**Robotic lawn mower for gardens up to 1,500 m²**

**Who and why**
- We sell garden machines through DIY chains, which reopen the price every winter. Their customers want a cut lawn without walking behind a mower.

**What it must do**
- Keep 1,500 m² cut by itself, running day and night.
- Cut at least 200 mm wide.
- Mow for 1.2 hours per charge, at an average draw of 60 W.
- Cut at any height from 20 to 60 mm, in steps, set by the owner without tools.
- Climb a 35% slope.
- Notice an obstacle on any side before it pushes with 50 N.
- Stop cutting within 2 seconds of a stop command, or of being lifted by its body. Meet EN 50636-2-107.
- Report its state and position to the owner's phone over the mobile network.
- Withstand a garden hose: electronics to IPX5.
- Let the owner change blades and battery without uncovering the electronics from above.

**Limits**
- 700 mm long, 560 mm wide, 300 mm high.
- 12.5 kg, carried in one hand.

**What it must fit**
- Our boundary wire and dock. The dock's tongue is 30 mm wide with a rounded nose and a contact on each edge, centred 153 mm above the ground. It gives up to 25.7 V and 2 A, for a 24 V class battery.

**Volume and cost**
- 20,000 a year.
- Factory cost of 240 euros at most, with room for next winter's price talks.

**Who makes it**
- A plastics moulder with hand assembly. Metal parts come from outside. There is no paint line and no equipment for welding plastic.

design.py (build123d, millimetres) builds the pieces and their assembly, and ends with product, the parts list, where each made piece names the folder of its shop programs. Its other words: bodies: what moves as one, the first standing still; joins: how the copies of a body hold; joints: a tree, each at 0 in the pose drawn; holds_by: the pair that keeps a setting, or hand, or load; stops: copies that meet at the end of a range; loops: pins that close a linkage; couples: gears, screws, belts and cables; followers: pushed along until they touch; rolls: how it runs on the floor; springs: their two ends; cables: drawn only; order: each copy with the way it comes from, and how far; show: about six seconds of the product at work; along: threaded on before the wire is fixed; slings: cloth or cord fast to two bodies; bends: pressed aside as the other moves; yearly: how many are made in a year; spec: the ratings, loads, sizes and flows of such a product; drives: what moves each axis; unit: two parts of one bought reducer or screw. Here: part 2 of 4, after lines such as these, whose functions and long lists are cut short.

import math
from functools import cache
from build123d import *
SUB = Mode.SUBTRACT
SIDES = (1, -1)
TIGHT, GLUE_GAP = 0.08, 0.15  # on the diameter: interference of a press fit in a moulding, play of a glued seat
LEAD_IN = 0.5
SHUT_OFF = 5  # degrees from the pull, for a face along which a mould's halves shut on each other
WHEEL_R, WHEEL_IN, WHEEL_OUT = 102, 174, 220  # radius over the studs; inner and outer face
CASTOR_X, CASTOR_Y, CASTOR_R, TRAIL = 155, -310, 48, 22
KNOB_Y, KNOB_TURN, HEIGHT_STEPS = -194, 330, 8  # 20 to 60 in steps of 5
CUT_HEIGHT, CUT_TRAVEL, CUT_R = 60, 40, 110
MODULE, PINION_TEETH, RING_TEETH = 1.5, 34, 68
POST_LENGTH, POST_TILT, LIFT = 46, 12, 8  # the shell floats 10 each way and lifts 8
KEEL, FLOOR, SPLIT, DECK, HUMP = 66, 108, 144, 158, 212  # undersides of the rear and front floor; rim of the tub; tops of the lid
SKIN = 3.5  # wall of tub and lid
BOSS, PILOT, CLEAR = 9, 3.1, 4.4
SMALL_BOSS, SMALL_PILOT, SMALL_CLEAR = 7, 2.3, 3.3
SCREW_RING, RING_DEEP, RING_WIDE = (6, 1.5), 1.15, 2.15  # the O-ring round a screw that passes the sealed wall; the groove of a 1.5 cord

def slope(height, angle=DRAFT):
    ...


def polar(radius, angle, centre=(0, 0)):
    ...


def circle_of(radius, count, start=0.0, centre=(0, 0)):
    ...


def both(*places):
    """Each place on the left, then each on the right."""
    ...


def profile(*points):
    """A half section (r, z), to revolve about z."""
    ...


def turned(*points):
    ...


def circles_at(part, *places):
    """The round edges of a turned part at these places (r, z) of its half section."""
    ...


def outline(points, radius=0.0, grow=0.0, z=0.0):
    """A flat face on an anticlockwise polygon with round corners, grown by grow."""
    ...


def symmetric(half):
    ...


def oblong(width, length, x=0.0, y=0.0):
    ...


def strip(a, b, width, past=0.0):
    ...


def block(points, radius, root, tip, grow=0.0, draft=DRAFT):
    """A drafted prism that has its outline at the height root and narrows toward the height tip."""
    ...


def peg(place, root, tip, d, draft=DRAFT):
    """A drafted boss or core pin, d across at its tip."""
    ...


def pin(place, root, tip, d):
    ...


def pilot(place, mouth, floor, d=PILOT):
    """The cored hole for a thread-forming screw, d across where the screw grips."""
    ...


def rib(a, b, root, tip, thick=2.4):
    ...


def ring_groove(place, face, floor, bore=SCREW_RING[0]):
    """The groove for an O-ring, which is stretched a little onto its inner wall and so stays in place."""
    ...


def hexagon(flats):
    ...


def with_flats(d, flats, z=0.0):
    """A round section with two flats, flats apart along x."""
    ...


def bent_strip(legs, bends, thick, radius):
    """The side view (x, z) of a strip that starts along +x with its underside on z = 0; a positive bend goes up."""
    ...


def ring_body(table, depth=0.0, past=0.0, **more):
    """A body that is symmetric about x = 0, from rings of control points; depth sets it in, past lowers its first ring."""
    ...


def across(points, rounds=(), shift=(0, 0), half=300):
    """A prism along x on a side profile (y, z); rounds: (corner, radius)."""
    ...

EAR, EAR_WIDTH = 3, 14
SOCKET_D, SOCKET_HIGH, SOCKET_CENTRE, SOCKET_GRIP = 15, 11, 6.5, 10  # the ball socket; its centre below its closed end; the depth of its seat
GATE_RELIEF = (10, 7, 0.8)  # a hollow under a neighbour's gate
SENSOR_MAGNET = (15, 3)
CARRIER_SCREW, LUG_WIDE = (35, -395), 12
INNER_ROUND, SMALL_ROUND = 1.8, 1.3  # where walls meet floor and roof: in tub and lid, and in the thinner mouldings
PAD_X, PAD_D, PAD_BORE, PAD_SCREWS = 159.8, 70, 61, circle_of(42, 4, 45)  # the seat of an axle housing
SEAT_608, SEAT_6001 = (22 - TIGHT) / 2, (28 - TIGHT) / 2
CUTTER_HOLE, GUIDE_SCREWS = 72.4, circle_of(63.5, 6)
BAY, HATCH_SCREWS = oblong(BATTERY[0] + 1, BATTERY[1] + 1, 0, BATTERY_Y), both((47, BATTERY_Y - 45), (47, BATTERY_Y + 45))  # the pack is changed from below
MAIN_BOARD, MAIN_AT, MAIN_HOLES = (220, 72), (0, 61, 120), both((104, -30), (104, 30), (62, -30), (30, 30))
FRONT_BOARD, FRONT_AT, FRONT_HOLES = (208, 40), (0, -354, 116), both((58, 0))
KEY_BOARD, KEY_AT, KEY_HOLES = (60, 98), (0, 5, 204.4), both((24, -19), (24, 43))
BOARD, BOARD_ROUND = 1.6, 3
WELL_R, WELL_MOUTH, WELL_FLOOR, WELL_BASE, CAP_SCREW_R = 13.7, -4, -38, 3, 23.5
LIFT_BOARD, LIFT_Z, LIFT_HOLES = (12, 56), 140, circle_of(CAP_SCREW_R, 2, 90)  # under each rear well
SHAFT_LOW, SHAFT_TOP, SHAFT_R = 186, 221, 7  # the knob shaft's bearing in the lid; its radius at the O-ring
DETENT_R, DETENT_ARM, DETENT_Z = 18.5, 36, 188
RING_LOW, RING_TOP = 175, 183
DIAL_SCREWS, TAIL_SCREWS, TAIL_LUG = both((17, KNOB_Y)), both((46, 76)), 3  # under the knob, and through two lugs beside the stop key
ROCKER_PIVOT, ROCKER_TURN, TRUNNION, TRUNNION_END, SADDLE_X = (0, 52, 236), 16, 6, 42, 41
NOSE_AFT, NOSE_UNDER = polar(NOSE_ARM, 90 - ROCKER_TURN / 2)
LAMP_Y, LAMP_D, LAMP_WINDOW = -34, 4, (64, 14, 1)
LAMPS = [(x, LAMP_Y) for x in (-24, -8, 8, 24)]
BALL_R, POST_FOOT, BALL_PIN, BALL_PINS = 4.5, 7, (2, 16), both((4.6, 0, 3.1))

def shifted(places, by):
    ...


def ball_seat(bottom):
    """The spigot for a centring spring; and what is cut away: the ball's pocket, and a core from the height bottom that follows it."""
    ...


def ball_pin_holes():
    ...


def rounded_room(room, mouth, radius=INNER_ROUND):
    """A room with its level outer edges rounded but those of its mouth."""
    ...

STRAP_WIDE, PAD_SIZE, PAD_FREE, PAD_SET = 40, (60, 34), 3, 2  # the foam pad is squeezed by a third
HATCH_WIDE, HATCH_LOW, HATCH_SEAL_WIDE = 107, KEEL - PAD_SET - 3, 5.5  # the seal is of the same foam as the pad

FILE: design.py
def make_hatch_seal():
    with BuildPart() as seal:
        extrude(outline(BAY, 3, HATCH_SEAL_WIDE), PAD_FREE, (0, 0, 1))
        extrude(outline(BAY, 3, -0.2), PAD_FREE, (0, 0, 1), mode=SUB)
    return seal.part


def make_lamp_window():
    with BuildPart() as window:
        extrude(outline(oblong(*LAMP_WINDOW[:2]), 4), LAMP_WINDOW[2], (0, 0, 1))
    return window.part


def bare_board(size, holes):
    with BuildPart() as board:
        with BuildSketch():
            RectangleRounded(*size, BOARD_ROUND)
            with Locations(*holes):
                Circle(1.6, mode=SUB)
        extrude(amount=BOARD)
    return board.part


def make_main_board():
    return bare_board(MAIN_BOARD, MAIN_HOLES)


def make_front_board():
    return bare_board(FRONT_BOARD, FRONT_HOLES)


def make_key_board():
    return bare_board(KEY_BOARD, KEY_HOLES)


def make_lift_board():
    return bare_board(LIFT_BOARD, LIFT_HOLES)


# ---------------------------------------------------------------- the charging socket behind the slot
# A box, open to the front, with a contact on the back wall near each side wall; the dock's tongue, 30 wide, goes between them. In its plane y is the height, and z runs forward from its back.
CARRIER_BACK, CARRIER_Z = -390, SPLIT + SKIN  # its ears lie on the lid's two front lugs
CARRIER_PLANE = Plane.XZ.offset(-CARRIER_BACK)
CARRIER_ROOM, CARRIER_LOW, CARRIER_TOP, CARRIER_DEEP, CARRIER_WALL = 40, 130, 168, 21, 3
CONTACT_AT, SILL_TOP, SILL_DEEP = (7, 153.5, 2.5), 140, 11  # a contact's screw on the back wall; the floor steps up toward the back
CONTACT = dict(legs=(15.8, 11, 5.5), bends=(116, -56), thick=0.4, radius=1.2)  # a free leaf; the side wall stops its tip before it takes a set
CONTACT_WIDE, CONTACT_SLIT, SLIT_END, STRIP_HOLE = 11, 1.2, 2, 5  # a slit parts the leaf in two; a strip's screw hole lies STRIP_HOLE from its end


def carrier_ear_holes(up=0.0):
    return [pin(p, CARRIER_Z, CARRIER_Z + EAR + up, CLEAR) for p in both(CARRIER_SCREW)]


def make_contact_carrier():
    half, floor, (_, contact_z, back) = CARRIER_ROOM / 2, CARRIER_LOW + CARRIER_WALL, CONTACT_AT
    ear_end, ledge = CARRIER_SCREW[0] + LUG_WIDE / 2, contact_z - CONTACT_WIDE / 2 - 1.2

    def upright(x0, x1, low, high):
        return oblong(x1 - x0, high - low, (x0 + x1) / 2, (low + high) / 2)
    with BuildPart() as carrier:
        add(CARRIER_PLANE * block(upright(-half - CARRIER_WALL, half + CARRIER_WALL, CARRIER_LOW, CARRIER_TOP), 2, 0, CARRIER_DEEP, draft=0.6))
        add([CARRIER_PLANE * block(upright(-ear_end, ear_end, CARRIER_Z, CARRIER_Z + high), 0, 0, tip, draft=0.55) for high, tip in ((EAR, LUG_WIDE - 1), (11, -back))])  # the ears, and the web behind them
        add(CARRIER_PLANE * block(upright(-half, half, floor, CARRIER_TOP + 5), 1, back, CARRIER_DEEP, draft=-0.6), mode=SUB)
        add(CARRIER_PLANE * block(upright(-half - 1, half + 1, floor - 1, SILL_TOP), 0, back, SILL_DEEP))
        add(CARRIER_PLANE * block(upright(1 - half, half - 1, floor, SILL_TOP - back), 1, 0, SILL_DEEP - back), mode=SUB)
        # a rib parts the two contacts, and a ledge keeps them from turning
        add([CARRIER_PLANE * rib(a, b, back, back + high, 2) for a, b, high in (((0, ledge), (0, CARRIER_TOP - 3), 4), ((2 - half, ledge), (half - 2, ledge), 2))])
        add([CARRIER_PLANE * peg(p, -back, -7, SMALL_BOSS) for p in both(CONTACT_AT)])
        add(carrier_ear_holes() + [CARRIER_PLANE * pilot(p, back, -7, SMALL_PILOT) for p in both(CONTACT_AT)], mode=SUB)
    return carrier.part


def leaf(shape, width):
    with BuildPart() as part:
        extrude(bent_strip(**shape), width / 2, (0, 1, 0), both=True)
        add(pin((STRIP_HOLE, 0), 0, shape["thick"], SMALL_CLEAR), mode=SUB)
    return part.part


def make_charging_contact():
    (foot, rise, fall), bends = CONTACT["legs"], CONTACT["bends"]
    slit = leaf({**CONTACT, "legs": (foot, rise, fall - SLIT_END)}, CONTACT_SLIT) - leaf({**CONTACT, "legs": (foot, SLIT_END), "bends": bends[:1]}, CONTACT_WIDE)
    with BuildPart() as contact:
        add(leaf(CONTACT, CONTACT_WIDE))
        add(slit, mode=SUB)
    return contact.part


# ---------------------------------------------------------------- console and keys
CONSOLE_TOP, DIAL_SEAT, DIAL_THICK, CONSOLE_WALL = 244, 218.5, 1.5, 2.5
CONSOLE = [
    (0, [(30, -240, HUMP), (62, -240, HUMP), (77, -233, HUMP), (79, -205, HUMP), (83, -140, HUMP), (83, -100, HUMP), (58, -62, HUMP), (55, 0, HUMP), (55, 56, HUMP), (54, 70, HUMP), (25, 70, HUMP)]),
    (4, [(29, -238, 228), (60, -238, 228), (74, -231, 228), (76, -204, 228), (80, -140, 229), (80, -100, 233), (56, -62, 236), (53, 0, 236), (53, 54, 235), (52, 65, 235), (24, 65, 235)]),
    (0, [(27, -232, CONSOLE_TOP), (52, -232, CONSOLE_TOP), (61, -226, CONSOLE_TOP), (63, -202, CONSOLE_TOP), (72, -140, CONSOLE_TOP), (73, -100, CONSOLE_TOP), (50, -62, CONSOLE_TOP), (47, 0, CONSOLE_TOP), (47, 52, CONSOLE_TOP), (46, 62, CONSOLE_TOP), (22, 62, CONSOLE_TOP)]),
]
CONSOLE_BROW = [(-250, 216), (-222, 235), (-135, 239), (-60, 247)]  # (y, z): the rails beside the dial fall toward the nose
BASIN_FLOOR, BASIN_TOP = symmetric([(48, -270), (48, -148), (26, -127)]), symmetric([(60, -270), (60, -126), (40, -72)])
DIAL = symmetric([(47, -234), (47, -148.5), (25.5, -128)])
STATUS, STATUS_Y, STATUS_DEEP = (70, 48), -23, 1.5
LAMP_RING, LAMP_RING_DEEP = 10, 0.3  # the dimple over each lamp
START, START_Y, KEY_WALL, CHEEK_LOW = (76, 50), 36, 2.5, 226
ROCKER_TAIL, ROCKER_END, TAIL_TOP = 63, 94, 240  # the black tail that carries the red stop key
ROCKER_LOW = ROCKER_PIVOT[2] - (ROCKER_PIVOT[2] - HUMP - (ROCKER_END - 0.2 - ROCKER_PIVOT[1]) * math.sin(math.radians(ROCKER_TURN))) / math.cos(math.radians(ROCKER_TURN))  # its end meets the lid
STOP_KEY, STOP_Y, STOP_LOW, STOP_SCREWS = (68, 35), 79.5, 222, both((18, 82))
STOP_CROWN, STOP_CREASE = [(55, 246.5), (80, 252.5), (104, 248.5)], (66.5, 248.6)
STOP_THROATS = [[(55, TAIL_TOP + 0.3), (66, TAIL_TOP + 0.3), (70, STOP_LOW)], [(104, 243), (92, 241), (86, 232), (84, STOP_LOW)]]  # (y, z): before and behind the leg on each side
KEY_MAGNET, KEY_STEMS, MAGNET_Z = (6, 3), both((20, 31)), HUMP + 0.3  # a magnet for each stop channel lies on the lid while START is down
LEAF_AT = (0, ROCKER_PIVOT[1] + NOSE_AFT - DETENT_ARM, ROCKER_PIVOT[2] - NOSE_UNDER + 1.53)  # the boss that the leaf is screwed under


def console_body(depth=0.0):
    top = CONSOLE_TOP - 1.6 * depth
    body = ring_body(CONSOLE[:2] + [(0, [(x, y, top) for x, y, _ in CONSOLE[2][1]])], depth + 0.6 * bool(depth), depth)
    brow = across(CONSOLE_BROW + [(CONSOLE_BROW[-1][0], 270), (CONSOLE_BROW[0][0], 270)], [(1, 14), (2, 120)], (0.4 * depth, -1.1 * depth), 100)
    basin = Solid.make_loft([outline(points, 9, depth, z - depth).outer_wire() for points, z in ((BASIN_FLOOR, DIAL_SEAT), (BASIN_TOP, 247))], ruled=True)
    return body.cut(brow, basin)


def rocker_window(grow=0.0, low=HUMP):
    """It is open toward the tail."""
    return block(oblong(START[0] + 1.4, START[1] + 42, 0, START_Y + 20), 6, CONSOLE_TOP, low, grow)


def cheek_zone():
    return block(oblong(100, 50, 0, 45), 0, CHEEK_LOW, CONSOLE_TOP, draft=-SHUT_OFF)


def trunnion_slots():
    """They are open downward, and widen a little under the trunnions."""
    (_, y, z), slot, low = ROCKER_PIVOT, TRUNNION / 2 + 0.15, CHEEK_LOW - 1
    top, foot = slot - slope(slot, 3), slot + slope(z - low, 3)
    return across([(y - foot, low), (y + foot, low), (y + top, z + slot), (y - top, z + slot)], [(2, top - 0.1), (3, top - 0.1)], half=TRUNNION_END + 0.5)


def make_console():
    with BuildPart() as console:
        add([console_body()] + [block(strip((x, 50), (x, v), 12, 6), 4, HUMP, HUMP + TAIL_LUG) for x, v in TAIL_SCREWS])
        add(console_body(CONSOLE_WALL), mode=SUB)
        add([peg(p, DIAL_SEAT - 1, HUMP, BOSS - 0.4) for p in DIAL_SCREWS])
        add((rocker_window(CONSOLE_WALL, CHEEK_LOW) & cheek_zone()) & console_body(CONSOLE_WALL / 2))  # the cheeks' inner walls
        add([rocker_window(), block(oblong(STATUS[0] + 0.4, STATUS[1] + 0.4, 0, STATUS_Y), 4, CONSOLE_TOP, CONSOLE_TOP - STATUS_DEEP)], mode=SUB)
        add(trunnion_slots(), mode=SUB)
        add(block(oblong(2 * GATE_RELIEF[2], GATE_RELIEF[1], STATUS[0] / 2, STATUS_Y), 0.5, CONSOLE_TOP, CONSOLE_TOP - STATUS_DEEP), mode=SUB)  # room for the light guide's gate
        add([pin(p, HUMP, DIAL_SEAT, CLEAR) for p in DIAL_SCREWS + TAIL_SCREWS] + [pin(p, CHEEK_LOW, CONSOLE_TOP, 5.6) for p in LAMPS] + [pin((0, KNOB_Y), HUMP, DIAL_SEAT, 21.8)], mode=SUB)
    return console.part


def make_dial():
    with BuildPart() as dial:
        extrude(outline(DIAL, 8.4, 0, DIAL_SEAT), DIAL_THICK, (0, 0, 1))
        add([pin(p, DIAL_SEAT, DIAL_SEAT + DIAL_THICK, d) for p, d in [((0, KNOB_Y), 21.8)] + [(p, CLEAR) for p in DIAL_SCREWS]], mode=SUB)
        ticks = [270 - KNOB_TURN / 2 + k * KNOB_TURN / HEIGHT_STEPS for k in range(HEIGHT_STEPS + 1)]
        add([rib(polar(31, a, (0, KNOB_Y)), polar(38, a, (0, KNOB_Y)), DIAL_SEAT + DIAL_THICK, DIAL_SEAT + 1.1, 1.4) for a in ticks], mode=SUB)
    return dial.part


def make_light_guide():
    seat = CONSOLE_TOP - STATUS_DEEP
    with BuildPart() as guide:
        add(block(oblong(*STATUS, 0, STATUS_Y), 3.8, CONSOLE_TOP, seat))
        add([peg(p, seat, HUMP + LAMP_WINDOW[2] + 0.6, LAMP_D, 0.6) for p in LAMPS])
        add([peg(p, CONSOLE_TOP, CONSOLE_TOP - LAMP_RING_DEEP, LAMP_RING - 0.6, 45) for p in LAMPS], mode=SUB)
    return guide.part


def make_start_key():
    _, y, z = ROCKER_PIVOT
    under, ridge, front = CONSOLE_TOP - KEY_WALL, CONSOLE_TOP + 1.1, START_Y - START[1] / 2
    face, tail = oblong(*START, 0, START_Y), oblong(ROCKER_TAIL, ROCKER_END - y + 10, 0, (ROCKER_END + y - 10) / 2)
    with BuildPart() as key:
        add([block(plan, 5.4, z, tip) for plan, top in ((face, CONSOLE_TOP), (tail, TAIL_TOP)) for tip in (top, ROCKER_LOW)])
        add(block(oblong(58, 26, 0, front + 16), 5, CONSOLE_TOP, CONSOLE_TOP + 1.2, draft=35))
        add(block(oblong(52, 9, 0, front + 10), 3.6, CONSOLE_TOP + 1.2, CONSOLE_TOP + 4.2, draft=38))  # the thumb ridge
        add(Solid.make_cylinder(TRUNNION / 2, 2 * TRUNNION_END, Plane((-TRUNNION_END, y, z), x_dir=(0, 1, 0), z_dir=(1, 0, 0))))
        add([rounded_room(block(plan, 5.4, ROCKER_LOW, top - KEY_WALL, -KEY_WALL), ROCKER_LOW, SMALL_ROUND) for plan, top in ((face, CONSOLE_TOP), (tail, TAIL_TOP))], mode=SUB)
        add(block(oblong(48, 7, 0, front + 10), 2.4, under, ridge, draft=15), mode=SUB)
        add([peg(p, under, HUMP, 9, 0.6) for p in KEY_STEMS] + [peg(LEAF_AT, ridge, LEAF_AT[2], SMALL_BOSS - 0.4, 0.6)])
        add([s for p in KEY_STEMS for s in (pin(p, HUMP, MAGNET_Z + KEY_MAGNET[1], KEY_MAGNET[0] + GLUE_GAP), peg(p, MAGNET_Z + KEY_MAGNET[1], under, 4.6, 0.6))], mode=SUB)
        add([pilot(LEAF_AT, LEAF_AT[2], CONSOLE_TOP, SMALL_PILOT)] + [pin(p, TAIL_TOP - KEY_WALL, TAIL_TOP, SMALL_CLEAR) for p in STOP_SCREWS], mode=SUB)
    return key.part


def stop_throats():
    return [across(edge + [(edge[-1][0], STOP_LOW - 40), (edge[0][0], STOP_LOW - 40)], half=STOP_KEY[0] / 2 + 4) for edge in STOP_THROATS]


def stop_key_body(edge, depth=0.0):
    """edge: the radius round its crown."""
    with BuildPart() as body:
        add(block(oblong(STOP_KEY[0] + 1, STOP_KEY[1] + 0.6, 0, STOP_Y), 6, STOP_LOW - depth, 255, -depth, 0.8))
        add(across(STOP_CROWN + [(STOP_CROWN[-1][0], 270), (STOP_CROWN[0][0], 270)], [(1, 80)], (0, -depth), 60), mode=SUB)
        fillet(body.edges().filter_by(lambda e: e.bounding_box().min.Z > CONSOLE_TOP - depth), edge)
    return body.part


def make_stop_key():
    y, z = STOP_CREASE
    with BuildPart() as key:
        add(stop_key_body(2.6))
        add([stop_key_body(SMALL_ROUND, KEY_WALL - 0.3), *stop_throats(), across([(y, z), (y + 2, z + 2), (y - 2, z + 2)], half=STOP_KEY[0])], mode=SUB)
        add([peg(p, STOP_CROWN[1][1] - 3, TAIL_TOP, SMALL_BOSS - 0.4) for p in STOP_SCREWS])
        add(rib(*both((STOP_KEY[0] / 2, STOP_SCREWS[0][1])), STOP_CROWN[1][1], TAIL_TOP, 1.8) & stop_key_body(SMALL_ROUND, 1.5))  # takes a blow to the rocker
        add([pilot(p, TAIL_TOP, TAIL_TOP + 8.4, SMALL_PILOT) for p in STOP_SCREWS], mode=SUB)
    return key.part


KNOB_R, KNOB_LOW, KNOB_TOP, GRIP_TOP, KNOB_CAP_R = 28, 222, 249, 240, 21
GRIP_SEAT, KNOB_SHOULDER, KNOB_CAP_LOW = KNOB_R - 2.5, KNOB_R - 0.4, KNOB_TOP - 2
KNOB_DRIVE, KNOB_DRIVE_TOP = (12, 9), 234  # the shaft's end: diameter and flats
SHAFT_CONE = 3  # a cone of 18 degrees leads the shaft into its O-ring
KNURL_ROWS, KNURL_COUNT, KNURL_DEEP, GRIP_STRETCH = 5, 40, 0.9, 0.55
KNURL_RISE = (GRIP_TOP - KNOB_LOW) / KNURL_ROWS / 2


def shaft_cone(play=0.0):
    return Solid.make_cone(SHAFT_R + play, KNOB_DRIVE[0] / 2 + play, SHAFT_CONE + play, Plane.XY.offset(SHAFT_TOP + 0.2))


def make_knob():
    with BuildPart() as knob:
        revolve(profile((GRIP_SEAT, KNOB_LOW), (GRIP_SEAT + 0.2, GRIP_TOP), (KNOB_SHOULDER, GRIP_TOP), (KNOB_R - 0.8, KNOB_TOP - 0.8), (KNOB_CAP_R, KNOB_TOP), (KNOB_CAP_R, KNOB_CAP_LOW), (5.6, KNOB_CAP_LOW), (5.4, KNOB_DRIVE_TOP + 3), (CLEAR / 2, KNOB_DRIVE_TOP + 3),
                        (CLEAR / 2, SHAFT_TOP + 0.2), (8.8, SHAFT_TOP + 0.2), (9.1, KNOB_TOP - 4.5), (GRIP_SEAT - 2.6, KNOB_TOP - 4.5), (GRIP_SEAT - 2.3, KNOB_LOW)), Axis.Z)
        fillet(knob.edges().filter_by(GeomType.CIRCLE).filter_by(lambda e: abs(e.radius - (KNOB_R - 0.8)) < 0.01), 4)
        fillet(circles_at(knob, (9.1, KNOB_TOP - 4.5), (GRIP_SEAT - 2.6, KNOB_TOP - 4.5)), SMALL_ROUND)
        loft([with_flats(KNOB_DRIVE[0] + g, KNOB_DRIVE[1] + g, z) for g, z in ((0.35, SHAFT_TOP), (0.1, KNOB_DRIVE_TOP))], ruled=True, mode=SUB)
        add(shaft_cone(0.3), mode=SUB)
        add([pin((0, side * KNOB_DRIVE[0] / 3), KNOB_DRIVE_TOP, KNOB_DRIVE_TOP + GATE_RELIEF[2], 3) for side in SIDES], mode=SUB)  # over the pinion's gate, either way round
    return knob.part


def make_knob_grip():
    with BuildPart() as grip:
        revolve(profile((GRIP_SEAT - GRIP_STRETCH, KNOB_LOW), *[(KNOB_R - KNURL_DEEP * (1 - k % 2), KNOB_LOW + k * KNURL_RISE) for k in range(2 * KNURL_ROWS + 1)], (GRIP_SEAT + 0.2 - GRIP_STRETCH, GRIP_TOP)), Axis.Z)
        flutes = [polar(KNOB_R + 0.2 - (KNURL_DEEP + 0.4) * (k % 2), k * 180 / KNURL_COUNT) for k in range(2 * KNURL_COUNT)]
        extrude(outline(flutes, z=KNOB_LOW), GRIP_TOP - KNOB_LOW, (0, 0, 1), mode=Mode.INTERSECT)
    return grip.part


def make_knob_cap():
    pointer = 90 + (360 - KNOB_TURN) / 2
    with BuildPart() as cap:
        add(pin((0, 0), KNOB_CAP_LOW, KNOB_TOP, 2 * KNOB_CAP_R + TIGHT))
        revolve(profile((3.4, KNOB_CAP_LOW), (3.6, KNOB_CAP_LOW - 5), (5.2, KNOB_CAP_LOW - 5), (5.76, KNOB_CAP_LOW - 4), (5.84, KNOB_CAP_LOW)), Axis.Z)  # a soft plug, 4 % over the size of the screw's well
        add(block(strip(polar(4, pointer), polar(KNOB_CAP_R + 4, pointer), 7), 3, KNOB_TOP, KNOB_TOP - 0.8), mode=SUB)
    return cap.part


# ---------------------------------------------------------------- cutting height
# The knob's pinion turns the cam sleeve at half speed; the motor cup's two lugs rest on the sleeve's ramps and run in the guide's slots.
RAMP_ARC = KNOB_TURN * PINION_TEETH / RING_TEETH
RAMP_IN, RAMP_SPARE = 36.5, 6
RAMP_SECTION = [(RAMP_IN, -3), (43.8, -3), (44.8, -3.4), (45.9, -4.7), (46.4, -4.7), (46.4, 1.7), (45.2, 1.7), (44.2, 0.35), (43.4, 0), (RAMP_IN, 0)]  # it flares into the wall above and below
CUP_LOW, CUP_R, LUG_Z, LUG_R, LUG_TIP = 83, 32, 164.5, 3.5, 43
GUIDE_SEAT, GUIDE_R, GUIDE_FLANGE, GUIDE_LOW, GUIDE_WAIST, GUIDE_TOP = FLOOR + SKIN, 70, 3, 90, 119, 171
SLEEVE_LOW, RING_R = GUIDE_SEAT + GUIDE_FLANGE, MODULE * RING_TEETH / 2 + 4.6
PINION_LOW, PINION_TOP, BACKLASH = RING_LOW + 0.5, RING_TOP + 0.5, 0.3
NOTCH_R, NOTCH_DEEP = 4.2, 0.8
DETENT = dict(legs=(33.3, 3.7, 3.5), bends=(-45, 90), thick=0.8, radius=3.2)
DETENT_WIDE = 8
STOP_RIB, STOP_RIB_LOW, STOP_POST = 3.3, SLEEVE_LOW + 4.5, 4.4  # a rib on the sleeve runs between two posts of the guide
STOP_REST = 360 - RAMP_ARC / 2
MOTOR_SEAT, MOTOR_SCREWS, MOTOR_PILOT = CUP_LOW + 3, circle_of(19, 3, 90), 22
RUBBER, RUBBER_SET = 1.5, 1.2  # flat seals, free and squeezed


def gear_outline(teeth, addendum, dedendum, extra, z):
    """Involute teeth of 20 degrees, one of them pointing to -y; extra thickens each at the pitch circle."""
    pitch = MODULE * teeth / 2
    base, tip, root = pitch * math.cos(math.radians(20)), pitch + addendum * MODULE, pitch - dedendum * MODULE

    def half_tooth(r):
        turn = math.acos(min(base / r, 1))
        return math.degrees((math.pi * MODULE / 2 + extra) / (2 * pitch) + math.tan(math.radians(20)) - math.radians(20) - math.tan(turn) + turn)
    edges = []
    for k in range(teeth):
        at = 270 + k * 360 / teeth
        flanks = [Edge.make_three_point_arc(*[(*polar(r, at + side * half_tooth(r)), z) for r in (root, pitch, tip)]) for side in (-1, 1)]
        edges += [flanks[0], Edge.make_line(flanks[0] @ 1, flanks[1] @ 1), flanks[1], Edge.make_line(flanks[1] @ 0, (*polar(root, at + 360 / teeth - half_tooth(root)), z))]
    return Face(Wire(edges))


def make_pinion():
    low, web, half = PINION_LOW, PINION_TOP - 3.2, DETENT_WIDE / 2 + 0.6
    with BuildPart() as pinion:
        extrude(gear_outline(PINION_TEETH, 1, 1.25, -BACKLASH / 2, low), PINION_TOP - low, (0, 0, 1))
        add([peg((0, 0), PINION_TOP, SHAFT_LOW - 0.2, 19), peg((0, 0), SHAFT_LOW - 0.2, SHAFT_TOP + 0.2, 2 * SHAFT_R, 0.55), shaft_cone()])
        loft([with_flats(KNOB_DRIVE[0] + g, KNOB_DRIVE[1] + g, z) for g, z in ((0.25, SHAFT_TOP), (0, KNOB_DRIVE_TOP))], ruled=True)
        add([peg((0, 0), low, web, 41), peg((0, 0), web, SHAFT_TOP - 0.4, 8.4, 0.6), pilot((0, 0), KNOB_DRIVE_TOP, KNOB_DRIVE_TOP - 10.8)], mode=SUB)
        for k in range(HEIGHT_STEPS + 1):
            way = polar(1, 90 - k * KNOB_TURN / HEIGHT_STEPS)
            add(Solid.make_cylinder(NOTCH_R, 2 * half, Plane((way[0] * (DETENT_R - half), way[1] * (DETENT_R - half), PINION_TOP - NOTCH_DEEP + NOTCH_R), z_dir=(*way, 0))), mode=SUB)
    return pinion.part


def make_detent_spring():
    return leaf(DETENT, DETENT_WIDE)


def ramp_z(angle):
    """The ramp's top, at an angle from the place where a lug rests."""
    rise = CUT_TRAVEL / RAMP_ARC
    return LUG_Z - LUG_R * math.hypot(1, math.degrees(rise) / RAMP_IN) + rise * angle

def ramps(section, spare=RAMP_SPARE):
    """Two helical solids, half a turn apart; section gives the half section (r, z) for the ramp's height."""
    angles = [-RAMP_ARC - spare + k * (RAMP_ARC + 2 * spare) / 16 for k in range(17)]
    one = Solid.make_loft([profile(*section(ramp_z(a))).outer_wire().rotate(Axis.Z, a) for a in angles])
    return [one, one.rotate(Axis.Z, 180)]


def make_cam_sleeve():
    with BuildPart() as sleeve:
        revolve(profile((44.4, SLEEVE_LOW), (47.6, SLEEVE_LOW), (48.2, RING_LOW - 2.8), (RING_R - 0.2, RING_LOW - 2.8), (RING_R, RING_TOP), (48.5, RING_TOP), (48.5, RING_LOW), (45, RING_LOW)), Axis.Z)
        extrude(gear_outline(RING_TEETH, 1.25, 0.9, BACKLASH / 2, RING_LOW), RING_TOP - RING_LOW, (0, 0, 1), mode=SUB)
        add(ramps(lambda z: [(40, 108), (45.7, 108), (45.7 - slope(z - 109.5, 0.6), z - 1.5), (40, z - 1.5)], RAMP_SPARE - 0.15), mode=SUB)  # under a ramp the wall's draft turns round
        add(ramps(lambda z: [(r, z + up) for r, up in RAMP_SECTION]))
        add(block(strip(polar(47, STOP_REST), polar(RING_R - 1, STOP_REST), STOP_RIB), 0, RING_LOW - 2.8, STOP_RIB_LOW, slope(RING_LOW - 2.8 - STOP_RIB_LOW, 0.6), 0.6))
    return sleeve.part


def make_guide():
    top, bore = GUIDE_SEAT + GUIDE_FLANGE, CUP_R + 0.2
    with BuildPart() as guide:
        revolve(profile((bore + 0.3, GUIDE_LOW), (35.5, GUIDE_LOW), (35.8, GUIDE_SEAT), (GUIDE_R, GUIDE_SEAT), (GUIDE_R - slope(GUIDE_FLANGE), top), (50.5, top), (50.4, top + 4), (47.95, top + 4), (47.85, top), (35.8, top), (35.2, GUIDE_TOP), (bore + 0.55, GUIDE_TOP), (bore, GUIDE_WAIST)), Axis.Z)
        fillet(circles_at(guide, (35.8, top), (50.5, top)), SMALL_ROUND)
        aside = (STOP_RIB + STOP_POST) / 2 + 0.05
        add([peg(p, top, top + 12, BOSS) for p in GUIDE_SCREWS] + [rib((50, side * aside), (66, side * aside), top, top + 12.5, STOP_POST).rotate(Axis.Z, -side * STOP_REST) for side in SIDES])
        add([ring_groove(p, GUIDE_SEAT, GUIDE_SEAT + RING_DEEP) for p in GUIDE_SCREWS], mode=SUB)
        add([pilot(p, GUIDE_SEAT, GUIDE_SEAT + 12) for p in GUIDE_SCREWS] + [block(oblong(80, 2 * LUG_R + 1.3), 0, GUIDE_TOP, GUIDE_WAIST, draft=0.55)], mode=SUB)
    return guide.part


def make_motor_cup():
    rim, seal = LUG_Z + LUG_R + 0.5, MOTOR_SEAT - 9
    with BuildPart() as cup:
        revolve(profile((6, seal - 2), (13.7, seal - 2), (13.9, CUP_LOW), (30.9, CUP_LOW), (31.7, LUG_Z), (31.6, rim), (29.1, rim), (28.2, MOTOR_SEAT), (MOTOR_PILOT / 2 + 0.5, MOTOR_SEAT), (MOTOR_PILOT / 2 + 0.1, MOTOR_SEAT - 1), (MOTOR_PILOT / 2, seal), (6, seal)), Axis.Z)
        fillet(circles_at(cup, (28.2, MOTOR_SEAT)), SMALL_ROUND)
        add([Solid.make_cone(LUG_R + 0.01, LUG_R, LUG_TIP - 30, Plane((side * 30, 0, LUG_Z), x_dir=(0, 0, 1), z_dir=(side, 0, 0))) for side in SIDES])
        for a in (45, 135, 225, 315):  # the lands that run in the guide; only their sides have draft
            loft([outline(strip(polar(30, a), polar(CUP_R, a), wide), z=z) for wide, z in ((1.8, LUG_Z), (0.7, GUIDE_WAIST - 6))], ruled=True)
        add([ring_groove(p, MOTOR_SEAT, MOTOR_SEAT - RING_DEEP) for p in MOTOR_SCREWS], mode=SUB)
        add([pin(p, CUP_LOW, MOTOR_SEAT, CLEAR) for p in MOTOR_SCREWS] + [block(oblong(8.6, 3, side * 36.9), 1.2, rim, LUG_Z - 1) for side in SIDES], mode=SUB)
    return cup.part


FOLDS, FOLD_IN, FOLD_OUT, BELLOWS_R = 4, 37, 52, 70
FOLD_WALL, COLLAR = 4.2, 7  # the wall along the radius, 0.8 across it; the clamp ring's collars pass through the flange to the tub


def bellows_folds(out=0.0):
    low, high = CUP_LOW, FLOOR - RUBBER
    return [((FOLD_OUT if k % 2 else FOLD_IN) + out, low + (high - low) * k / (2 * FOLDS)) for k in range(2 * FOLDS + 1)]


def make_bellows():
    with BuildPart() as bellows:
        revolve(profile((26, CUP_LOW - RUBBER), (FOLD_IN + FOLD_WALL, CUP_LOW - RUBBER), *bellows_folds(FOLD_WALL), (BELLOWS_R, FLOOR - RUBBER), (BELLOWS_R, FLOOR), (FOLD_IN, FLOOR), *bellows_folds()[::-1], (26, CUP_LOW)), Axis.Z)
        add([pin(p, FLOOR - RUBBER, FLOOR, COLLAR + 0.2) for p in GUIDE_SCREWS], mode=SUB)
    return bellows.part


CLAMP_R, CLAMP_BORE, CLAMP_TOP = 71, 57, FLOOR - RUBBER
CLAMP_LOW = CLAMP_TOP - 3.5


def bead(r, z):
    """Points of a half section, outside first: a narrow ridge that squeezes a rubber flange by a fifth."""
    return [(r + 1.8, z), (r + 1.5, z + RUBBER - RUBBER_SET), (r + 0.3, z + RUBBER - RUBBER_SET), (r, z)]


def make_clamp_ring():
    with BuildPart() as ring:
        revolve(profile((CLAMP_BORE + 0.1, CLAMP_LOW), (CLAMP_R - 2.9, CLAMP_LOW), (CLAMP_R - 2.7, CLAMP_LOW - 5), (CLAMP_R - 0.2, CLAMP_LOW - 5), (CLAMP_R, CLAMP_TOP), *bead(CLAMP_BORE, CLAMP_TOP)), Axis.Z)
        add([peg(p, CLAMP_TOP, FLOOR, COLLAR - 0.1) for p in GUIDE_SCREWS])
        add([pin(p, CLAMP_LOW, FLOOR, CLEAR) for p in GUIDE_SCREWS], mode=SUB)
    return ring.part


# ---------------------------------------------------------------- the cutter
GUARD_LOW, GUARD_SEAT, GUARD_R = CUT_HEIGHT + 4, CUP_LOW - RUBBER - 3, CUT_R + 7
DISC_R, DISC_LOW, DISC_SEAT, PIVOT_R, PIVOT_Z = 97.5, CUT_HEIGHT + 2, 68.5, 85, CUT_HEIGHT + 0.9
HUB_R, HUB_FLANGE, HUB_SPIGOT_R, HUB_SPIGOT, HUB_SCREWS, SPINDLE_D = 20, 6, 8, 6, circle_of(14, 3, 30), 10
SPINDLE_TIP, SPINDLE_CONE = 8, 2.8  # the shaft's end passes the seal's lip freely, and a cone of 20 degrees opens it
SPINDLE_SQUARE, HUB_SQUARE, HUB_BORE, HUB_CHAMFER = 5.92, 6, 6.2, 0.5  # the motor's shaft ends in a square with a tapped hole
SPINDLE_END = DISC_SEAT - HUB_SPIGOT + 0.5
BLADE, BLADE_HOLE, BLADE_BEVEL = (35, 18, 0.6), 5.8, 18
BLADE_TIP = math.sqrt(CUT_R ** 2 - (BLADE[1] / 2) ** 2) - PIVOT_R
BLADE_ANGLES = (90, 210, 330)
INSERT_FLATS, INSERT_LONG, INSERT_FLANGE = 7, 8, (10, 1)  # pressed in from above: the flange keeps it, the hexagon stops it turning, and the screw's shoulder seats on it


def make_guard():
    top = GUARD_SEAT + 3
    with BuildPart() as guard:
        revolve(profile((14.1, GUARD_SEAT), (56, GUARD_SEAT), (GUARD_R - 5, GUARD_SEAT - 4), (GUARD_R - 3, GUARD_LOW), (GUARD_R, GUARD_LOW), (GUARD_R - 2.4, top - 4.2), (56, top), *bead(27.4, top), (25.6, top), (25.5, CUP_LOW), (14.2, CUP_LOW)), Axis.Z)
        fillet(circles_at(guard, (GUARD_R - 5, GUARD_SEAT - 4)), INNER_ROUND)
        add([pin(p, GUARD_SEAT, CUP_LOW, CLEAR) for p in MOTOR_SCREWS], mode=SUB)
    return guard.part


def make_disc_hub():
    bore, c = HUB_BORE / 2, HUB_CHAMFER
    with BuildPart() as hub:
        revolve(profile((bore, -HUB_SPIGOT), (HUB_SPIGOT_R - c, -HUB_SPIGOT), (HUB_SPIGOT_R, c - HUB_SPIGOT), (HUB_SPIGOT_R, 0), (HUB_R, 0), (HUB_R, HUB_FLANGE), (bore, HUB_FLANGE)), Axis.Z)
        add([block(oblong(HUB_SQUARE, HUB_SQUARE), 0, -HUB_SPIGOT, HUB_FLANGE, draft=0)] + [pin(p, 0, HUB_FLANGE, 4) for p in HUB_SCREWS], mode=SUB)
    return hub.part


def make_blade_disc():
    rim, pivots = DISC_LOW, [polar(PIVOT_R, a) for a in BLADE_ANGLES]
    with BuildPart() as disc:
        revolve(profile((HUB_SPIGOT_R + 0.05, DISC_SEAT - 3), (32, DISC_SEAT - 3), (56, rim), (DISC_R, rim), (DISC_R - 0.2, rim + 6), (DISC_R - 2.8, rim + 6), (DISC_R - 3, rim + 3), (56, rim + 3), (32, DISC_SEAT), (HUB_SPIGOT_R + 0.6, DISC_SEAT), (HUB_SPIGOT_R + 0.05, DISC_SEAT - 0.6)), Axis.Z)
        add([peg(p, rim + 1, tip, 14) for p in pivots for tip in (PIVOT_Z, PIVOT_Z + INSERT_LONG)])
        add([block(shifted(hexagon(INSERT_FLATS - TIGHT), p), 0, PIVOT_Z, PIVOT_Z + INSERT_LONG, draft=0) for p in pivots] + [pin(p, DISC_SEAT - 3, DISC_SEAT, CLEAR) for p in HUB_SCREWS], mode=SUB)
    return disc.part


def make_blade():
    length, width, thick = BLADE
    ground = thick / math.tan(math.radians(BLADE_BEVEL))
    with BuildPart() as blade:
        with BuildSketch(Plane.YZ.offset(BLADE_TIP - length)):
            Polygon((-width / 2, 0), (width / 2, 0), (width / 2 - ground, thick), (ground - width / 2, thick), align=None)
        extrude(amount=length)
        add(pin((0, 0), 0, thick, BLADE_HOLE), mode=SUB)
    return blade.part


# ---------------------------------------------------------------- drive axles; z runs outward from the housing's inner face
HOUSING_X = PAD_X + RUBBER_SET
AXLE_D, AXLE_FLATS, COLLAR_D, SEAL_D = 12, 9, 17, 30  # 6001 bearings, and a lip seal on the collar
DRIVE_FLATS = AXLE_FLATS - 0.1  # the end that slides into the gearbox
SHOULDER_D, SEAL_CONE, COLLAR_EDGE = 14.6, 2.6, 0.4  # a cone of 25 degrees leads the collar into the seal's lip
AXLE_END, AXLE_DRIVE, OUTER_BEARING, AXLE_SEAL, NOSE = -14, -3.5, 13, 23, 31
COLLAR_IN, COLLAR_OUT, SEAT_END, AXLE_TIP = OUTER_BEARING + 8, 33, 46.5, 59
CLIP_GROOVE, RELIEF = (10, 1.3), (6.2, 2)  # diameter and width
AXLE_THREAD, FLATS_FROM = (8, 1.25), COLLAR_OUT + 0.5
HOUSING_FLANGE, GEARBOX_SCREWS = 4, circle_of(25.5, 4)
FLANGE_EARS = [strip((0, 0), p, 12, 6) for p in PAD_SCREWS]


def make_axle_housing():
    with BuildPart() as housing:
        add([block(ear, 5, 0, HOUSING_FLANGE) for ear in FLANGE_EARS] + [peg((0, 0), 0, HOUSING_FLANGE, PAD_D), peg((0, 0), HOUSING_FLANGE, NOSE, SEAL_D + 4.6)])
        add([peg(p, 0, -RUBBER_SET, BOSS - 0.2) for p in PAD_SCREWS])  # the screws draw these against the tub, beside the gasket
        add([peg(p, HOUSING_FLANGE, 13, SMALL_BOSS) for p in GEARBOX_SCREWS] + [rib(polar(15, a), polar(33, a), HOUSING_FLANGE, 11) for a in (45, 135, 225, 315)])
        revolve(profile((0, 0), (SEAT_6001 + LEAD_IN, 0), (SEAT_6001, LEAD_IN), (SEAT_6001, 8), (12.5, 8), (12.6, OUTER_BEARING), (SEAT_6001, OUTER_BEARING), (SEAT_6001, COLLAR_IN - 1.5), (14.4, AXLE_SEAL),
                        (SEAL_D / 2 - 0.1, AXLE_SEAL), (SEAL_D / 2 + 0.06, NOSE - 0.6), (SEAL_D / 2 + 0.6, NOSE), (0, NOSE)), Axis.Z, mode=SUB)
        add([pin(p, -RUBBER_SET, HOUSING_FLANGE, CLEAR) for p in PAD_SCREWS] + [pilot(p, 0, 11, SMALL_PILOT) for p in GEARBOX_SCREWS], mode=SUB)
    return housing.part


def make_axle_gasket():
    return tube(PAD_BORE + 1, PAD_D, 0, RUBBER)


def make_wheel_shaft():
    r, collar, groove, relief, screw = (d / 2 for d in (AXLE_D, COLLAR_D, CLIP_GROOVE[0], RELIEF[0], AXLE_THREAD[0]))
    with BuildPart() as shaft:
        revolve(profile((0, AXLE_END), (r - 0.5, AXLE_END), (r, AXLE_END + 0.5), (r, -CLIP_GROOVE[1]), (groove, -CLIP_GROOVE[1]), (groove, 0), (r, 0), (r, COLLAR_IN), (SHOULDER_D / 2, COLLAR_IN), (collar, COLLAR_IN + SEAL_CONE),
                        (collar, COLLAR_OUT - 1), (collar - COLLAR_EDGE, COLLAR_OUT), (r, COLLAR_OUT), (r, SEAT_END), (relief, SEAT_END), (relief, SEAT_END + RELIEF[1]), (screw, SEAT_END + RELIEF[1]), (screw, AXLE_TIP - 0.8), (screw - 0.8, AXLE_TIP), (0, AXLE_TIP)), Axis.Z)
        add([block(oblong(6, 16, side * (flats / 2 + 3)), 0, low, high, draft=0) for side in SIDES for flats, low, high in ((DRIVE_FLATS, AXLE_END, AXLE_DRIVE), (AXLE_FLATS, FLATS_FROM, SEAT_END))], mode=SUB)
    return shaft.part


# ---------------------------------------------------------------- drive wheels; z runs outward from the inner face
WHEEL_WIDE, FACE_R, RIM_R, TREAD_R = WHEEL_OUT - WHEEL_IN, 87, 93, 97
HUB_IN, NUT_SEAT, WELL = HOUSING_X + COLLAR_OUT - WHEEL_IN, HOUSING_X + SEAT_END + 0.5 - WHEEL_IN, 21
HUB_FLATS, HUB_RIM, HUB_THICK, WHEEL_WASHER = 19, 28, 3, (8.4, 24, 0, 2)  # the nut clamps a metal hub; its hexagon drives the wheel, which lies between its flange and the washer
HUB_OUT, HUB_WAIST, HUB_DRAFT, HUB_SLOT = HUB_IN + HUB_THICK, (HUB_IN + NUT_SEAT) / 2, 1.5, (AXLE_FLATS + 0.06, AXLE_D + 0.06)
RIM_FOOT, RIM_LIP = RIM_R + 0.5, WHEEL_WIDE - 3
RIM_OUTLINE = [(RIM_FOOT, 0), (RIM_R, RIM_LIP), (FACE_R, RIM_LIP), (FACE_R - 0.1, WHEEL_WIDE)]  # where the tyre lies on the wheel
CAP_R, CAP_SEAT = WELL + 0.45, WHEEL_WIDE - 2.6  # the soft cap is 2 % over size
SPOKES, SPOKE_START, STUDS = 5, 14, 16  # 16 studs in each of two staggered rows


def petal(r0, r1, half_angle, inset, z, corner=3):
    """A ring sector about +x whose sides stand inset inside their radial lines."""
    arcs = [Edge.make_three_point_arc(*[(*polar(r, side * (half_angle - math.degrees(math.asin(inset / r)))), z) for side in (-1, 0, 1)]) for r in (r0, r1)]
    face = Face(Wire([arcs[0], Edge.make_line(arcs[0] @ 1, arcs[1] @ 1), arcs[1], Edge.make_line(arcs[1] @ 0, arcs[0] @ 0)]))
    return face.fillet_2d(corner, face.vertices())


def petals(top, floor, start):
    one = Solid.make_loft([petal(*top).outer_wire(), petal(*floor).outer_wire()], ruled=True)
    return [one.rotate(Axis.Z, start + k * 360 / SPOKES) for k in range(SPOKES)]


def make_wheel():
    face, lip, between = WHEEL_WIDE, RIM_LIP, SPOKE_START + 180 / SPOKES
    with BuildPart() as wheel:
        revolve(profile((0, HUB_OUT), (HUB_RIM / 2, HUB_OUT), (HUB_RIM / 2 + 0.2, NUT_SEAT - 3.5), (WELL + 3, NUT_SEAT - 3.5), (WELL + 3.3, face - 3.5), (FACE_R - 3, face - 3.5), (FACE_R - 2.8, lip - 3.2), (RIM_R - 3.6, lip - 3.2), (RIM_R - 3, 0),
                        *RIM_OUTLINE, (WELL, face), (WELL, face - 3), (WELL - 0.2, NUT_SEAT), (0, NUT_SEAT)), Axis.Z)
        add(petals((26.5, 80, 24, -0.2, face - 3, 4), (30, 68, 24, 2, face - 11.2, 4), between))
        add([rib(polar(12, a), polar(RIM_R - 2, a), lip - 0.2, HUB_OUT + 0.5) - peg((0, 0), face, NUT_SEAT - 1, 2 * WELL + 2) for a in range(SPOKE_START, 360, 360 // SPOKES)])
        add(petals((29, 79, 24, 2.8, face), (33, 66, 24, 5, face - 8), between), mode=SUB)
        add(petals((31, 78, 12, 2.4, face, 2.4), (31.1, 77.9, 12, 2.5, face - 1, 2.3), SPOKE_START), mode=SUB)  # the outline of a spoke's panel
        add(petals((32.2, 76.8, 12, 3.6, face - 1, 1.6), (32.3, 76.7, 12, 3.7, face, 1.5), SPOKE_START))
        add(petals((46, 72, 12, 5.6, face, 1.5), (52, 70, 12, 6.8, face - 1.2, 1.5), SPOKE_START), mode=SUB)
        add([block(hexagon(HUB_FLATS - TIGHT), 0, HUB_OUT, NUT_SEAT, draft=HUB_DRAFT), block(hexagon(HUB_FLATS + 1), 0, HUB_OUT, HUB_OUT + 1, draft=35)], mode=SUB)
    return wheel.part


def make_wheel_hub(broached=True):
    with BuildPart() as hub:
        add([peg((0, 0), HUB_OUT, HUB_IN, HUB_RIM, 3), block(hexagon(HUB_FLATS), 0, HUB_OUT, NUT_SEAT, draft=HUB_DRAFT)])
        add([block(oblong(*HUB_SLOT), 1, face, HUB_WAIST, -0.15, 3.2) for face in (HUB_IN, NUT_SEAT)], mode=SUB)  # as cast
        if broached:
            add(block(oblong(*HUB_SLOT), 0, HUB_IN, NUT_SEAT, draft=0), mode=SUB)
        add(peg((0, 0), HUB_IN, HUB_IN + 0.6, AXLE_D + 0.3, 15), mode=SUB)  # clears the end of the shaft's flats
    return hub.part


def make_tyre():
    face, middle = WHEEL_WIDE, WHEEL_WIDE / 2
    stud = [(TREAD_R - 1.5, -3.2), (WHEEL_R - 0.05, -1.8), (WHEEL_R - 0.05, 1.8), (TREAD_R - 1.5, 3.2)]
    with BuildPart() as tyre:
        revolve(profile((TREAD_R - 0.4, 0), (TREAD_R, middle), (TREAD_R - 0.4, face - 1), (TREAD_R - 1.4, face), *RIM_OUTLINE[::-1]), Axis.Z)
        add([block(stud, 0, middle, (1.5, face - 1.5)[k % 2], draft=0.7).rotate(Axis.Z, k * 180 / STUDS) for k in range(2 * STUDS)])
    return tyre.part


def make_wheel_cap():
    face = WHEEL_WIDE
    with BuildPart() as cap:
        revolve(profile((0, face + 2), (12, face + 2), (WELL - 2.2, face - 0.8), (WELL - 2.1, face - 5), (WELL - 0.5, face - 5), (CAP_R, CAP_SEAT), (CAP_R, face + 0.4), (12.6, face + 4.2), (0, face + 4.2)), Axis.Z)
    return cap.part


# ---------------------------------------------------------------- castors; the wheel's z runs toward its cover
CASTOR_FACE, CASTOR_SCREWS, CASTOR_JOINT, CASTOR_SEAM, CASTOR_CAP_R = 23, both((25, 0)), 4, 0.1, 11.7
CASTOR_BEARINGS = (-13, 0)  # where each 608 begins
STEM_D, STEM_BEND, STEM_SIDE, STEM_ARM, STEM_TOP, STEM_END, STEM_THREAD = 8, 8, 38, 100.5, 158, 18, 12.5
STEM_COLLAR = (8.2, 12, -10, 0)  # a sleeve welded on at its far end is the shoulder for each pair of bearings


def curved_profile(*runs):
    """A half section from runs of (r, z): three points make an arc, and the runs are joined by lines."""
    runs = [[(r, 0, z) for r, z in run] for run in runs]
    arcs = [Edge.make_three_point_arc(*run) for run in runs if len(run) == 3]
    return Face(Wire(arcs + [Edge.make_line(a[-1], b[0]) for a, b in zip(runs, runs[1:] + runs[:1]) if a[-1] != b[0]]))


def castor_tread(side, start):
    """Two arcs from the middle of the tread to a flat face."""
    return [[(r, side * z) for r, z in arc] for arc in ([(CASTOR_R, start), (47, 10), (44.4, 19)], [(44.4, 19), (42.4, 21.9), (39, CASTOR_FACE)])]


def make_castor_wheel():
    (first, second), inside = CASTOR_BEARINGS, 3 - CASTOR_FACE
    with BuildPart() as wheel:
        revolve(curved_profile(*castor_tread(-1, 0), [(CASTOR_CAP_R + 0.7, -CASTOR_FACE)], [(12.2, first)], [(SEAT_608 + LEAD_IN, first)], [(SEAT_608, first + LEAD_IN)], [(SEAT_608, first + 7)],
                               [(9.9, first + 7)], [(10, second)], [(SEAT_608, second)], [(SEAT_608, second + 7 - LEAD_IN)], [(SEAT_608 + LEAD_IN, second + 7)],
                               [(14.2, second + 7)], [(15.2, inside)], [(40.4, inside), (42, -10), (42.7, 0)], [(42.9, 3)], [(44.6, 3)], [(44.8, 0)]), Axis.Z)
        fillet(circles_at(wheel, (15.2, inside), (40.4, inside)), INNER_ROUND)
        add([peg(p, inside, CASTOR_JOINT, SMALL_BOSS - 0.4, 0.6) for p in CASTOR_SCREWS])
        add([pilot(p, CASTOR_JOINT, -19.3, SMALL_PILOT) for p in CASTOR_SCREWS], mode=SUB)
    return wheel.part


def make_castor_cover():
    with BuildPart() as cover:
        revolve(curved_profile(*castor_tread(1, CASTOR_SEAM), [(0, CASTOR_FACE)], [(0, CASTOR_FACE - 3)], [(39.5, CASTOR_FACE - 3)], [(41.5, 18), (44, 9.5), (45, CASTOR_SEAM)]), Axis.Z)
        add([peg(p, CASTOR_FACE - 1, CASTOR_JOINT, 17) for p in CASTOR_SCREWS])
        add([peg(p, CASTOR_FACE, CASTOR_JOINT + 2.5, 12.4) for p in CASTOR_SCREWS] + [pin(p, CASTOR_JOINT, CASTOR_FACE, SMALL_CLEAR) for p in CASTOR_SCREWS], mode=SUB)
    return cover.part


def make_castor_cap():
    bore = 0.96 * STEM_COLLAR[1] / 2  # stretched onto the collar, it keeps grass out of the bearing
    return turned((bore + 0.4, 0), (CASTOR_CAP_R, 0), (CASTOR_CAP_R - 0.05, 2), (8, 2), (7.9, 5), (bore, 5), (bore, 0.6))


STEM_PATH = [(0, 0, STEM_TOP), (0, 0, STEM_ARM), (-STEM_SIDE, TRAIL, STEM_ARM), (-STEM_SIDE, TRAIL, CASTOR_R), (STEM_END, TRAIL, CASTOR_R)]


def make_castor_stem():
    with BuildPart() as stem:
        with BuildLine() as path:
            FilletPolyline(*STEM_PATH, radius=STEM_BEND)
        with BuildSketch(Plane.XY.offset(STEM_TOP)):
            Circle(STEM_D / 2)
        sweep(path=path.wire())
    return stem.part


# ---------------------------------------------------------------- shell posts; z = 0 at the lower ball's centre
NECK_R, POST_R, POST_COLLAR, COLLAR_TOP = 2.5, 9.7, 31, 34
PLUNGER_R, PLUNGER_LOW, CUSHION, MAGNET_SEAT = WELL_R - 0.35, WELL_FLOOR + 2, (22, 2), 2.8
CAP_THICK, CAP_RING, CAP_COLLAR_R, CAP_COLLAR = 3, (29, 1.5), 12.5, 6  # an O-ring under the cap and a boot on its collar keep water out of the well
BOOT_FOLDS, BOOT_IN, BOOT_OUT, BOOT_NECK_R, BOOT_WALL = 4, 12, 17.5, 9.25, 1.7  # its ends are stretched by 4 and 5 %; the wall along the radius, 0.8 across it


def make_post():
    with BuildPart() as post:
        revolve(profile((0, 0), (NECK_R, 0), (NECK_R, POST_COLLAR - 1.4), (7.5, POST_COLLAR - 1), (7.6, POST_COLLAR - 0.03), (POST_R, POST_COLLAR + 0.03), (POST_R, COLLAR_TOP),
                        (NECK_R, COLLAR_TOP + 0.6), (NECK_R, POST_LENGTH), (0, POST_LENGTH)), Axis.Z)
        fillet(post.edges().filter_by(GeomType.CIRCLE).filter_by(lambda e: e.radius < NECK_R + 0.01 and 0 < e.center().Z < POST_LENGTH), 1)
        with Locations((0, 0, 0), (0, 0, POST_LENGTH)):
            Sphere(BALL_R)
            add([Plane.YZ * peg((0, 0), side * BALL_R, 0, 2.2, 3) for side in SIDES], mode=SUB)  # cored against porosity
    return post.part


def make_ball_socket():
    mouth, r = SOCKET_HIGH - SOCKET_CENTRE, SOCKET_D / 2 - GLUE_GAP
    with BuildPart() as socket:
        revolve(profile((0, -SOCKET_CENTRE), (r - 0.6, -SOCKET_CENTRE), (r, 0.6 - SOCKET_CENTRE), (r, mouth), (5, mouth), (3.8, 2.6), (3.8, 0), (0, 0)), Axis.Z)
        Sphere(BALL_R + 0.02, mode=SUB)
    return socket.part


def make_lift_plunger(drilled=True):
    low, shoulder, seat = PLUNGER_LOW, WELL_MOUTH - LIFT, (SENSOR_MAGNET[0] + GLUE_GAP) / 2
    spigot, pocket = ball_seat(low + MAGNET_SEAT)
    with BuildPart() as plunger:
        revolve(profile((seat, low), (PLUNGER_R, low), (PLUNGER_R, low + 3), (11.15, low + 3), (10.8, shoulder), (9.9, shoulder), (9.7, POST_FOOT), (0, POST_FOOT), (0, low + MAGNET_SEAT), (seat, low + MAGNET_SEAT)), Axis.Z)
        add(spigot)
        add(pocket + (ball_pin_holes() if drilled else []), mode=SUB)
    return plunger.part


def make_plunger_cap():
    with BuildPart() as cap:
        add([block(oblong(2 * CAP_SCREW_R + 11, 11), 5, 0, CAP_THICK), peg((0, 0), 0, CAP_THICK, 2 * WELL_R + 9), peg((0, 0), CAP_THICK, CAP_THICK + CAP_COLLAR, 2 * CAP_COLLAR_R)])
        add([peg((0, 0), 0, CAP_THICK + CAP_COLLAR, 20.3, 0.55), ring_groove((0, 0), 0, RING_DEEP, CAP_RING[0])] + [pin(p, 0, CAP_THICK, SMALL_CLEAR) for p in circle_of(CAP_SCREW_R, 2)], mode=SUB)
    return cap.part


def boot_line(out=0.0):
    """From the cuff on the cap's collar, through the folds."""
    foot = WELL_MOUTH + CAP_THICK
    low, high = foot + CAP_COLLAR, POST_COLLAR - 2
    return [(BOOT_IN + out, foot)] + [((BOOT_OUT if k % 2 else BOOT_IN) + out, low + (high - low) * k / (2 * BOOT_FOLDS)) for k in range(2 * BOOT_FOLDS + 1)]


BOOT_NECK = [(POST_R + 1.4, POST_COLLAR), (BOOT_NECK_R, POST_COLLAR + 1), (BOOT_NECK_R, COLLAR_TOP + 0.15), (8, COLLAR_TOP + 0.2), (8, COLLAR_TOP + 1.4)]  # it grips the post's collar


def make_post_boot():
    return turned(*boot_line(), *BOOT_NECK, (POST_R + 1, BOOT_NECK[-1][1]), (POST_R + 1.2, POST_COLLAR + 1.8), (POST_R + 2.8, POST_COLLAR + 0.8), *boot_line(BOOT_WALL)[::-1])


# ---------------------------------------------------------------- coil springs: wire, outside, active coils, free and fitted length
CENTRING_SPRING = (2, 19.4, 5, 30, POST_COLLAR - POST_FOOT)
LIFT_SPRING = (1.2, 25.4, 5, 40, WELL_MOUTH - PLUNGER_LOW - 3)


def tube(bore, outside, low, high):
    with BuildPart() as part:
        revolve(profile((bore / 2, low), (outside / 2, low), (outside / 2, high), (bore / 2, high)), Axis.Z)
    return part.part


def coil(wire, outside, coils, free, fitted):
    return tube(outside - 2 * wire, outside, 0, fitted)


def make_centring_spring():
    return coil(*CENTRING_SPRING)


def make_lift_spring():
    return coil(*LIFT_SPRING)


# ---------------------------------------------------------------- bought parts
GEARBOX_D, GEARBOX_END, MOTOR_END, GEAR_RATIO = 42, -48, -108, 90  # along a drive axle
CUTTER_D, CUTTER_TOP = 52, MOTOR_SEAT + 62


def pan_screw(d, length, head, high, point):
    with BuildPart() as screw:
        revolve(profile((0, -length), (point[0], -length), (d / 2, point[1] - length), (d / 2, 0), (head / 2, 0), (head / 2, 0.55 * high), (head / 3, high), (0, high)), Axis.Z)
        add([block(oblong(*size), 0, high, 0.4 * high, draft=0) for size in ((0.9 * d, 0.2 * d), (0.2 * d, 0.9 * d))], mode=SUB)
    return screw.part


def make_tapping_screw(d, length):
    return pan_screw(d, length, 1.9 * d, 0.83 * d, (0.1 * d, 0.8 * d))


def make_machine_screw(length):
    return pan_screw(4, length, 8, 3.1, (1.55, 0.5))


BLADE_SCREW_Z = CUT_HEIGHT - 0.05
BLADE_SHOULDER = PIVOT_Z - BLADE_SCREW_Z


def make_blade_screw():
    with BuildPart() as screw:
        revolve(profile((0, -BLADE_SHOULDER - 5.5), (2, -BLADE_SHOULDER - 5.5), (2, -BLADE_SHOULDER), (2.75, -BLADE_SHOULDER), (2.75, 0), (4.75, 0), (4.75, 1), (3, 2.2), (0, 2.2)), Axis.Z)
        extrude(outline(circle_of(1.45, 6), z=0.6), 1.6, (0, 0, 1), mode=SUB)
    return screw.part


def make_blade_insert():
    with BuildPart() as insert:
        extrude(outline(hexagon(INSERT_FLATS)), INSERT_LONG, (0, 0, 1))
        chamfer(insert.faces().sort_by(Axis.Z)[0].edges(), 0.3)
        add(pin((0, 0), INSERT_LONG, INSERT_LONG + INSERT_FLANGE[1], INSERT_FLANGE[0]))
        add(pin((0, 0), 0, INSERT_LONG + INSERT_FLANGE[1], 4), mode=SUB)
    return insert.part


def make_lock_nut():
    with BuildPart() as nut:
        extrude(outline(circle_of(7.5, 6)), 6.8, (0, 0, 1))
        add(Solid.make_cone(6.1, 5.2, 2.4, Plane.XY.offset(6.8)))
        add(pin((0, 0), 0, 9.2, 8), mode=SUB)
    return nut.part


def make_bearing_rings(bore, outside, width):
    between = bore + 0.32 * (outside - bore)
    return tube(bore, between, 0, width), tube(between + 0.1, outside, 0, width)


def make_spring_pin(d, length):
    with BuildPart() as roll:
        revolve(profile((0.3 * d, 0), (0.4 * d, 0), (d / 2, 0.45), (d / 2, length - 0.45), (0.4 * d, length), (0.3 * d, length)), Axis.Z)
        add(block(oblong(0.12 * d, d, 0, -d / 2), 0, 0, length, draft=0), mode=SUB)
    return roll.part


def make_e_clip():
    with BuildPart() as clip:
        add(tube(CLIP_GROOVE[0], 20, 0, 1.2))
        add(block([(3, -4.2), (12, -7), (12, 7), (3, 4.2)], 0, 0, 1.2, draft=0), mode=SUB)
    return clip.part


def make_lip_seal(d, outside, width=7):
    r, out = d / 2, outside / 2 + 0.1  # the rubber is over size
    return turned((out - 0.4, 0), (out, 0.7), (out, width), (out - 1.5, width), (out - 1.6, 2), (r + 2.1, 2), (r + 2.1, width - 0.4), (r + 1.6, width - 0.4), (r, 5), (r + 1.4, 2), (r + 1.5, 0))


def make_o_ring(bore, cord):
    with BuildPart() as ring:
        Torus((bore + cord) / 2, cord / 2)
    return ring.part


def make_gearbox():
    with BuildPart() as case:
        revolve(profile((12, 0), (30, 0), (30, -3), (GEARBOX_D / 2, -3), (GEARBOX_D / 2, GEARBOX_END), (17.1, GEARBOX_END), (17.1, -16.9), (9.05, -16.9), (9.05, -3), (12, -3)), Axis.Z)
        add([pin(p, -3, 0, SMALL_CLEAR) for p in GEARBOX_SCREWS], mode=SUB)
    return case.part


def make_planet_carrier():
    with BuildPart() as carrier:
        revolve(profile((0, AXLE_DRIVE), (9, AXLE_DRIVE), (9, -17), (17, -17), (17, GEARBOX_END + 0.1), (4.1, GEARBOX_END + 0.1), (4.1, GEARBOX_END + 10.1), (0, GEARBOX_END + 10.1)), Axis.Z)
        extrude(with_flats(AXLE_D + 0.05, AXLE_FLATS + 0.05, AXLE_END - 0.5), 12, (0, 0, 1), mode=SUB)
    return carrier.part


def make_drive_motor():
    r = GEARBOX_D / 2
    return turned((2.55, GEARBOX_END), (r, GEARBOX_END), (r, MOTOR_END + 1.5), (r - 1.5, MOTOR_END), (0, MOTOR_END), (0, MOTOR_END + 3), (2.55, MOTOR_END + 3), (2.55, MOTOR_END + 9.9), (10.4, MOTOR_END + 9.9), (10.4, GEARBOX_END - 6.9), (2.55, GEARBOX_END - 6.9))
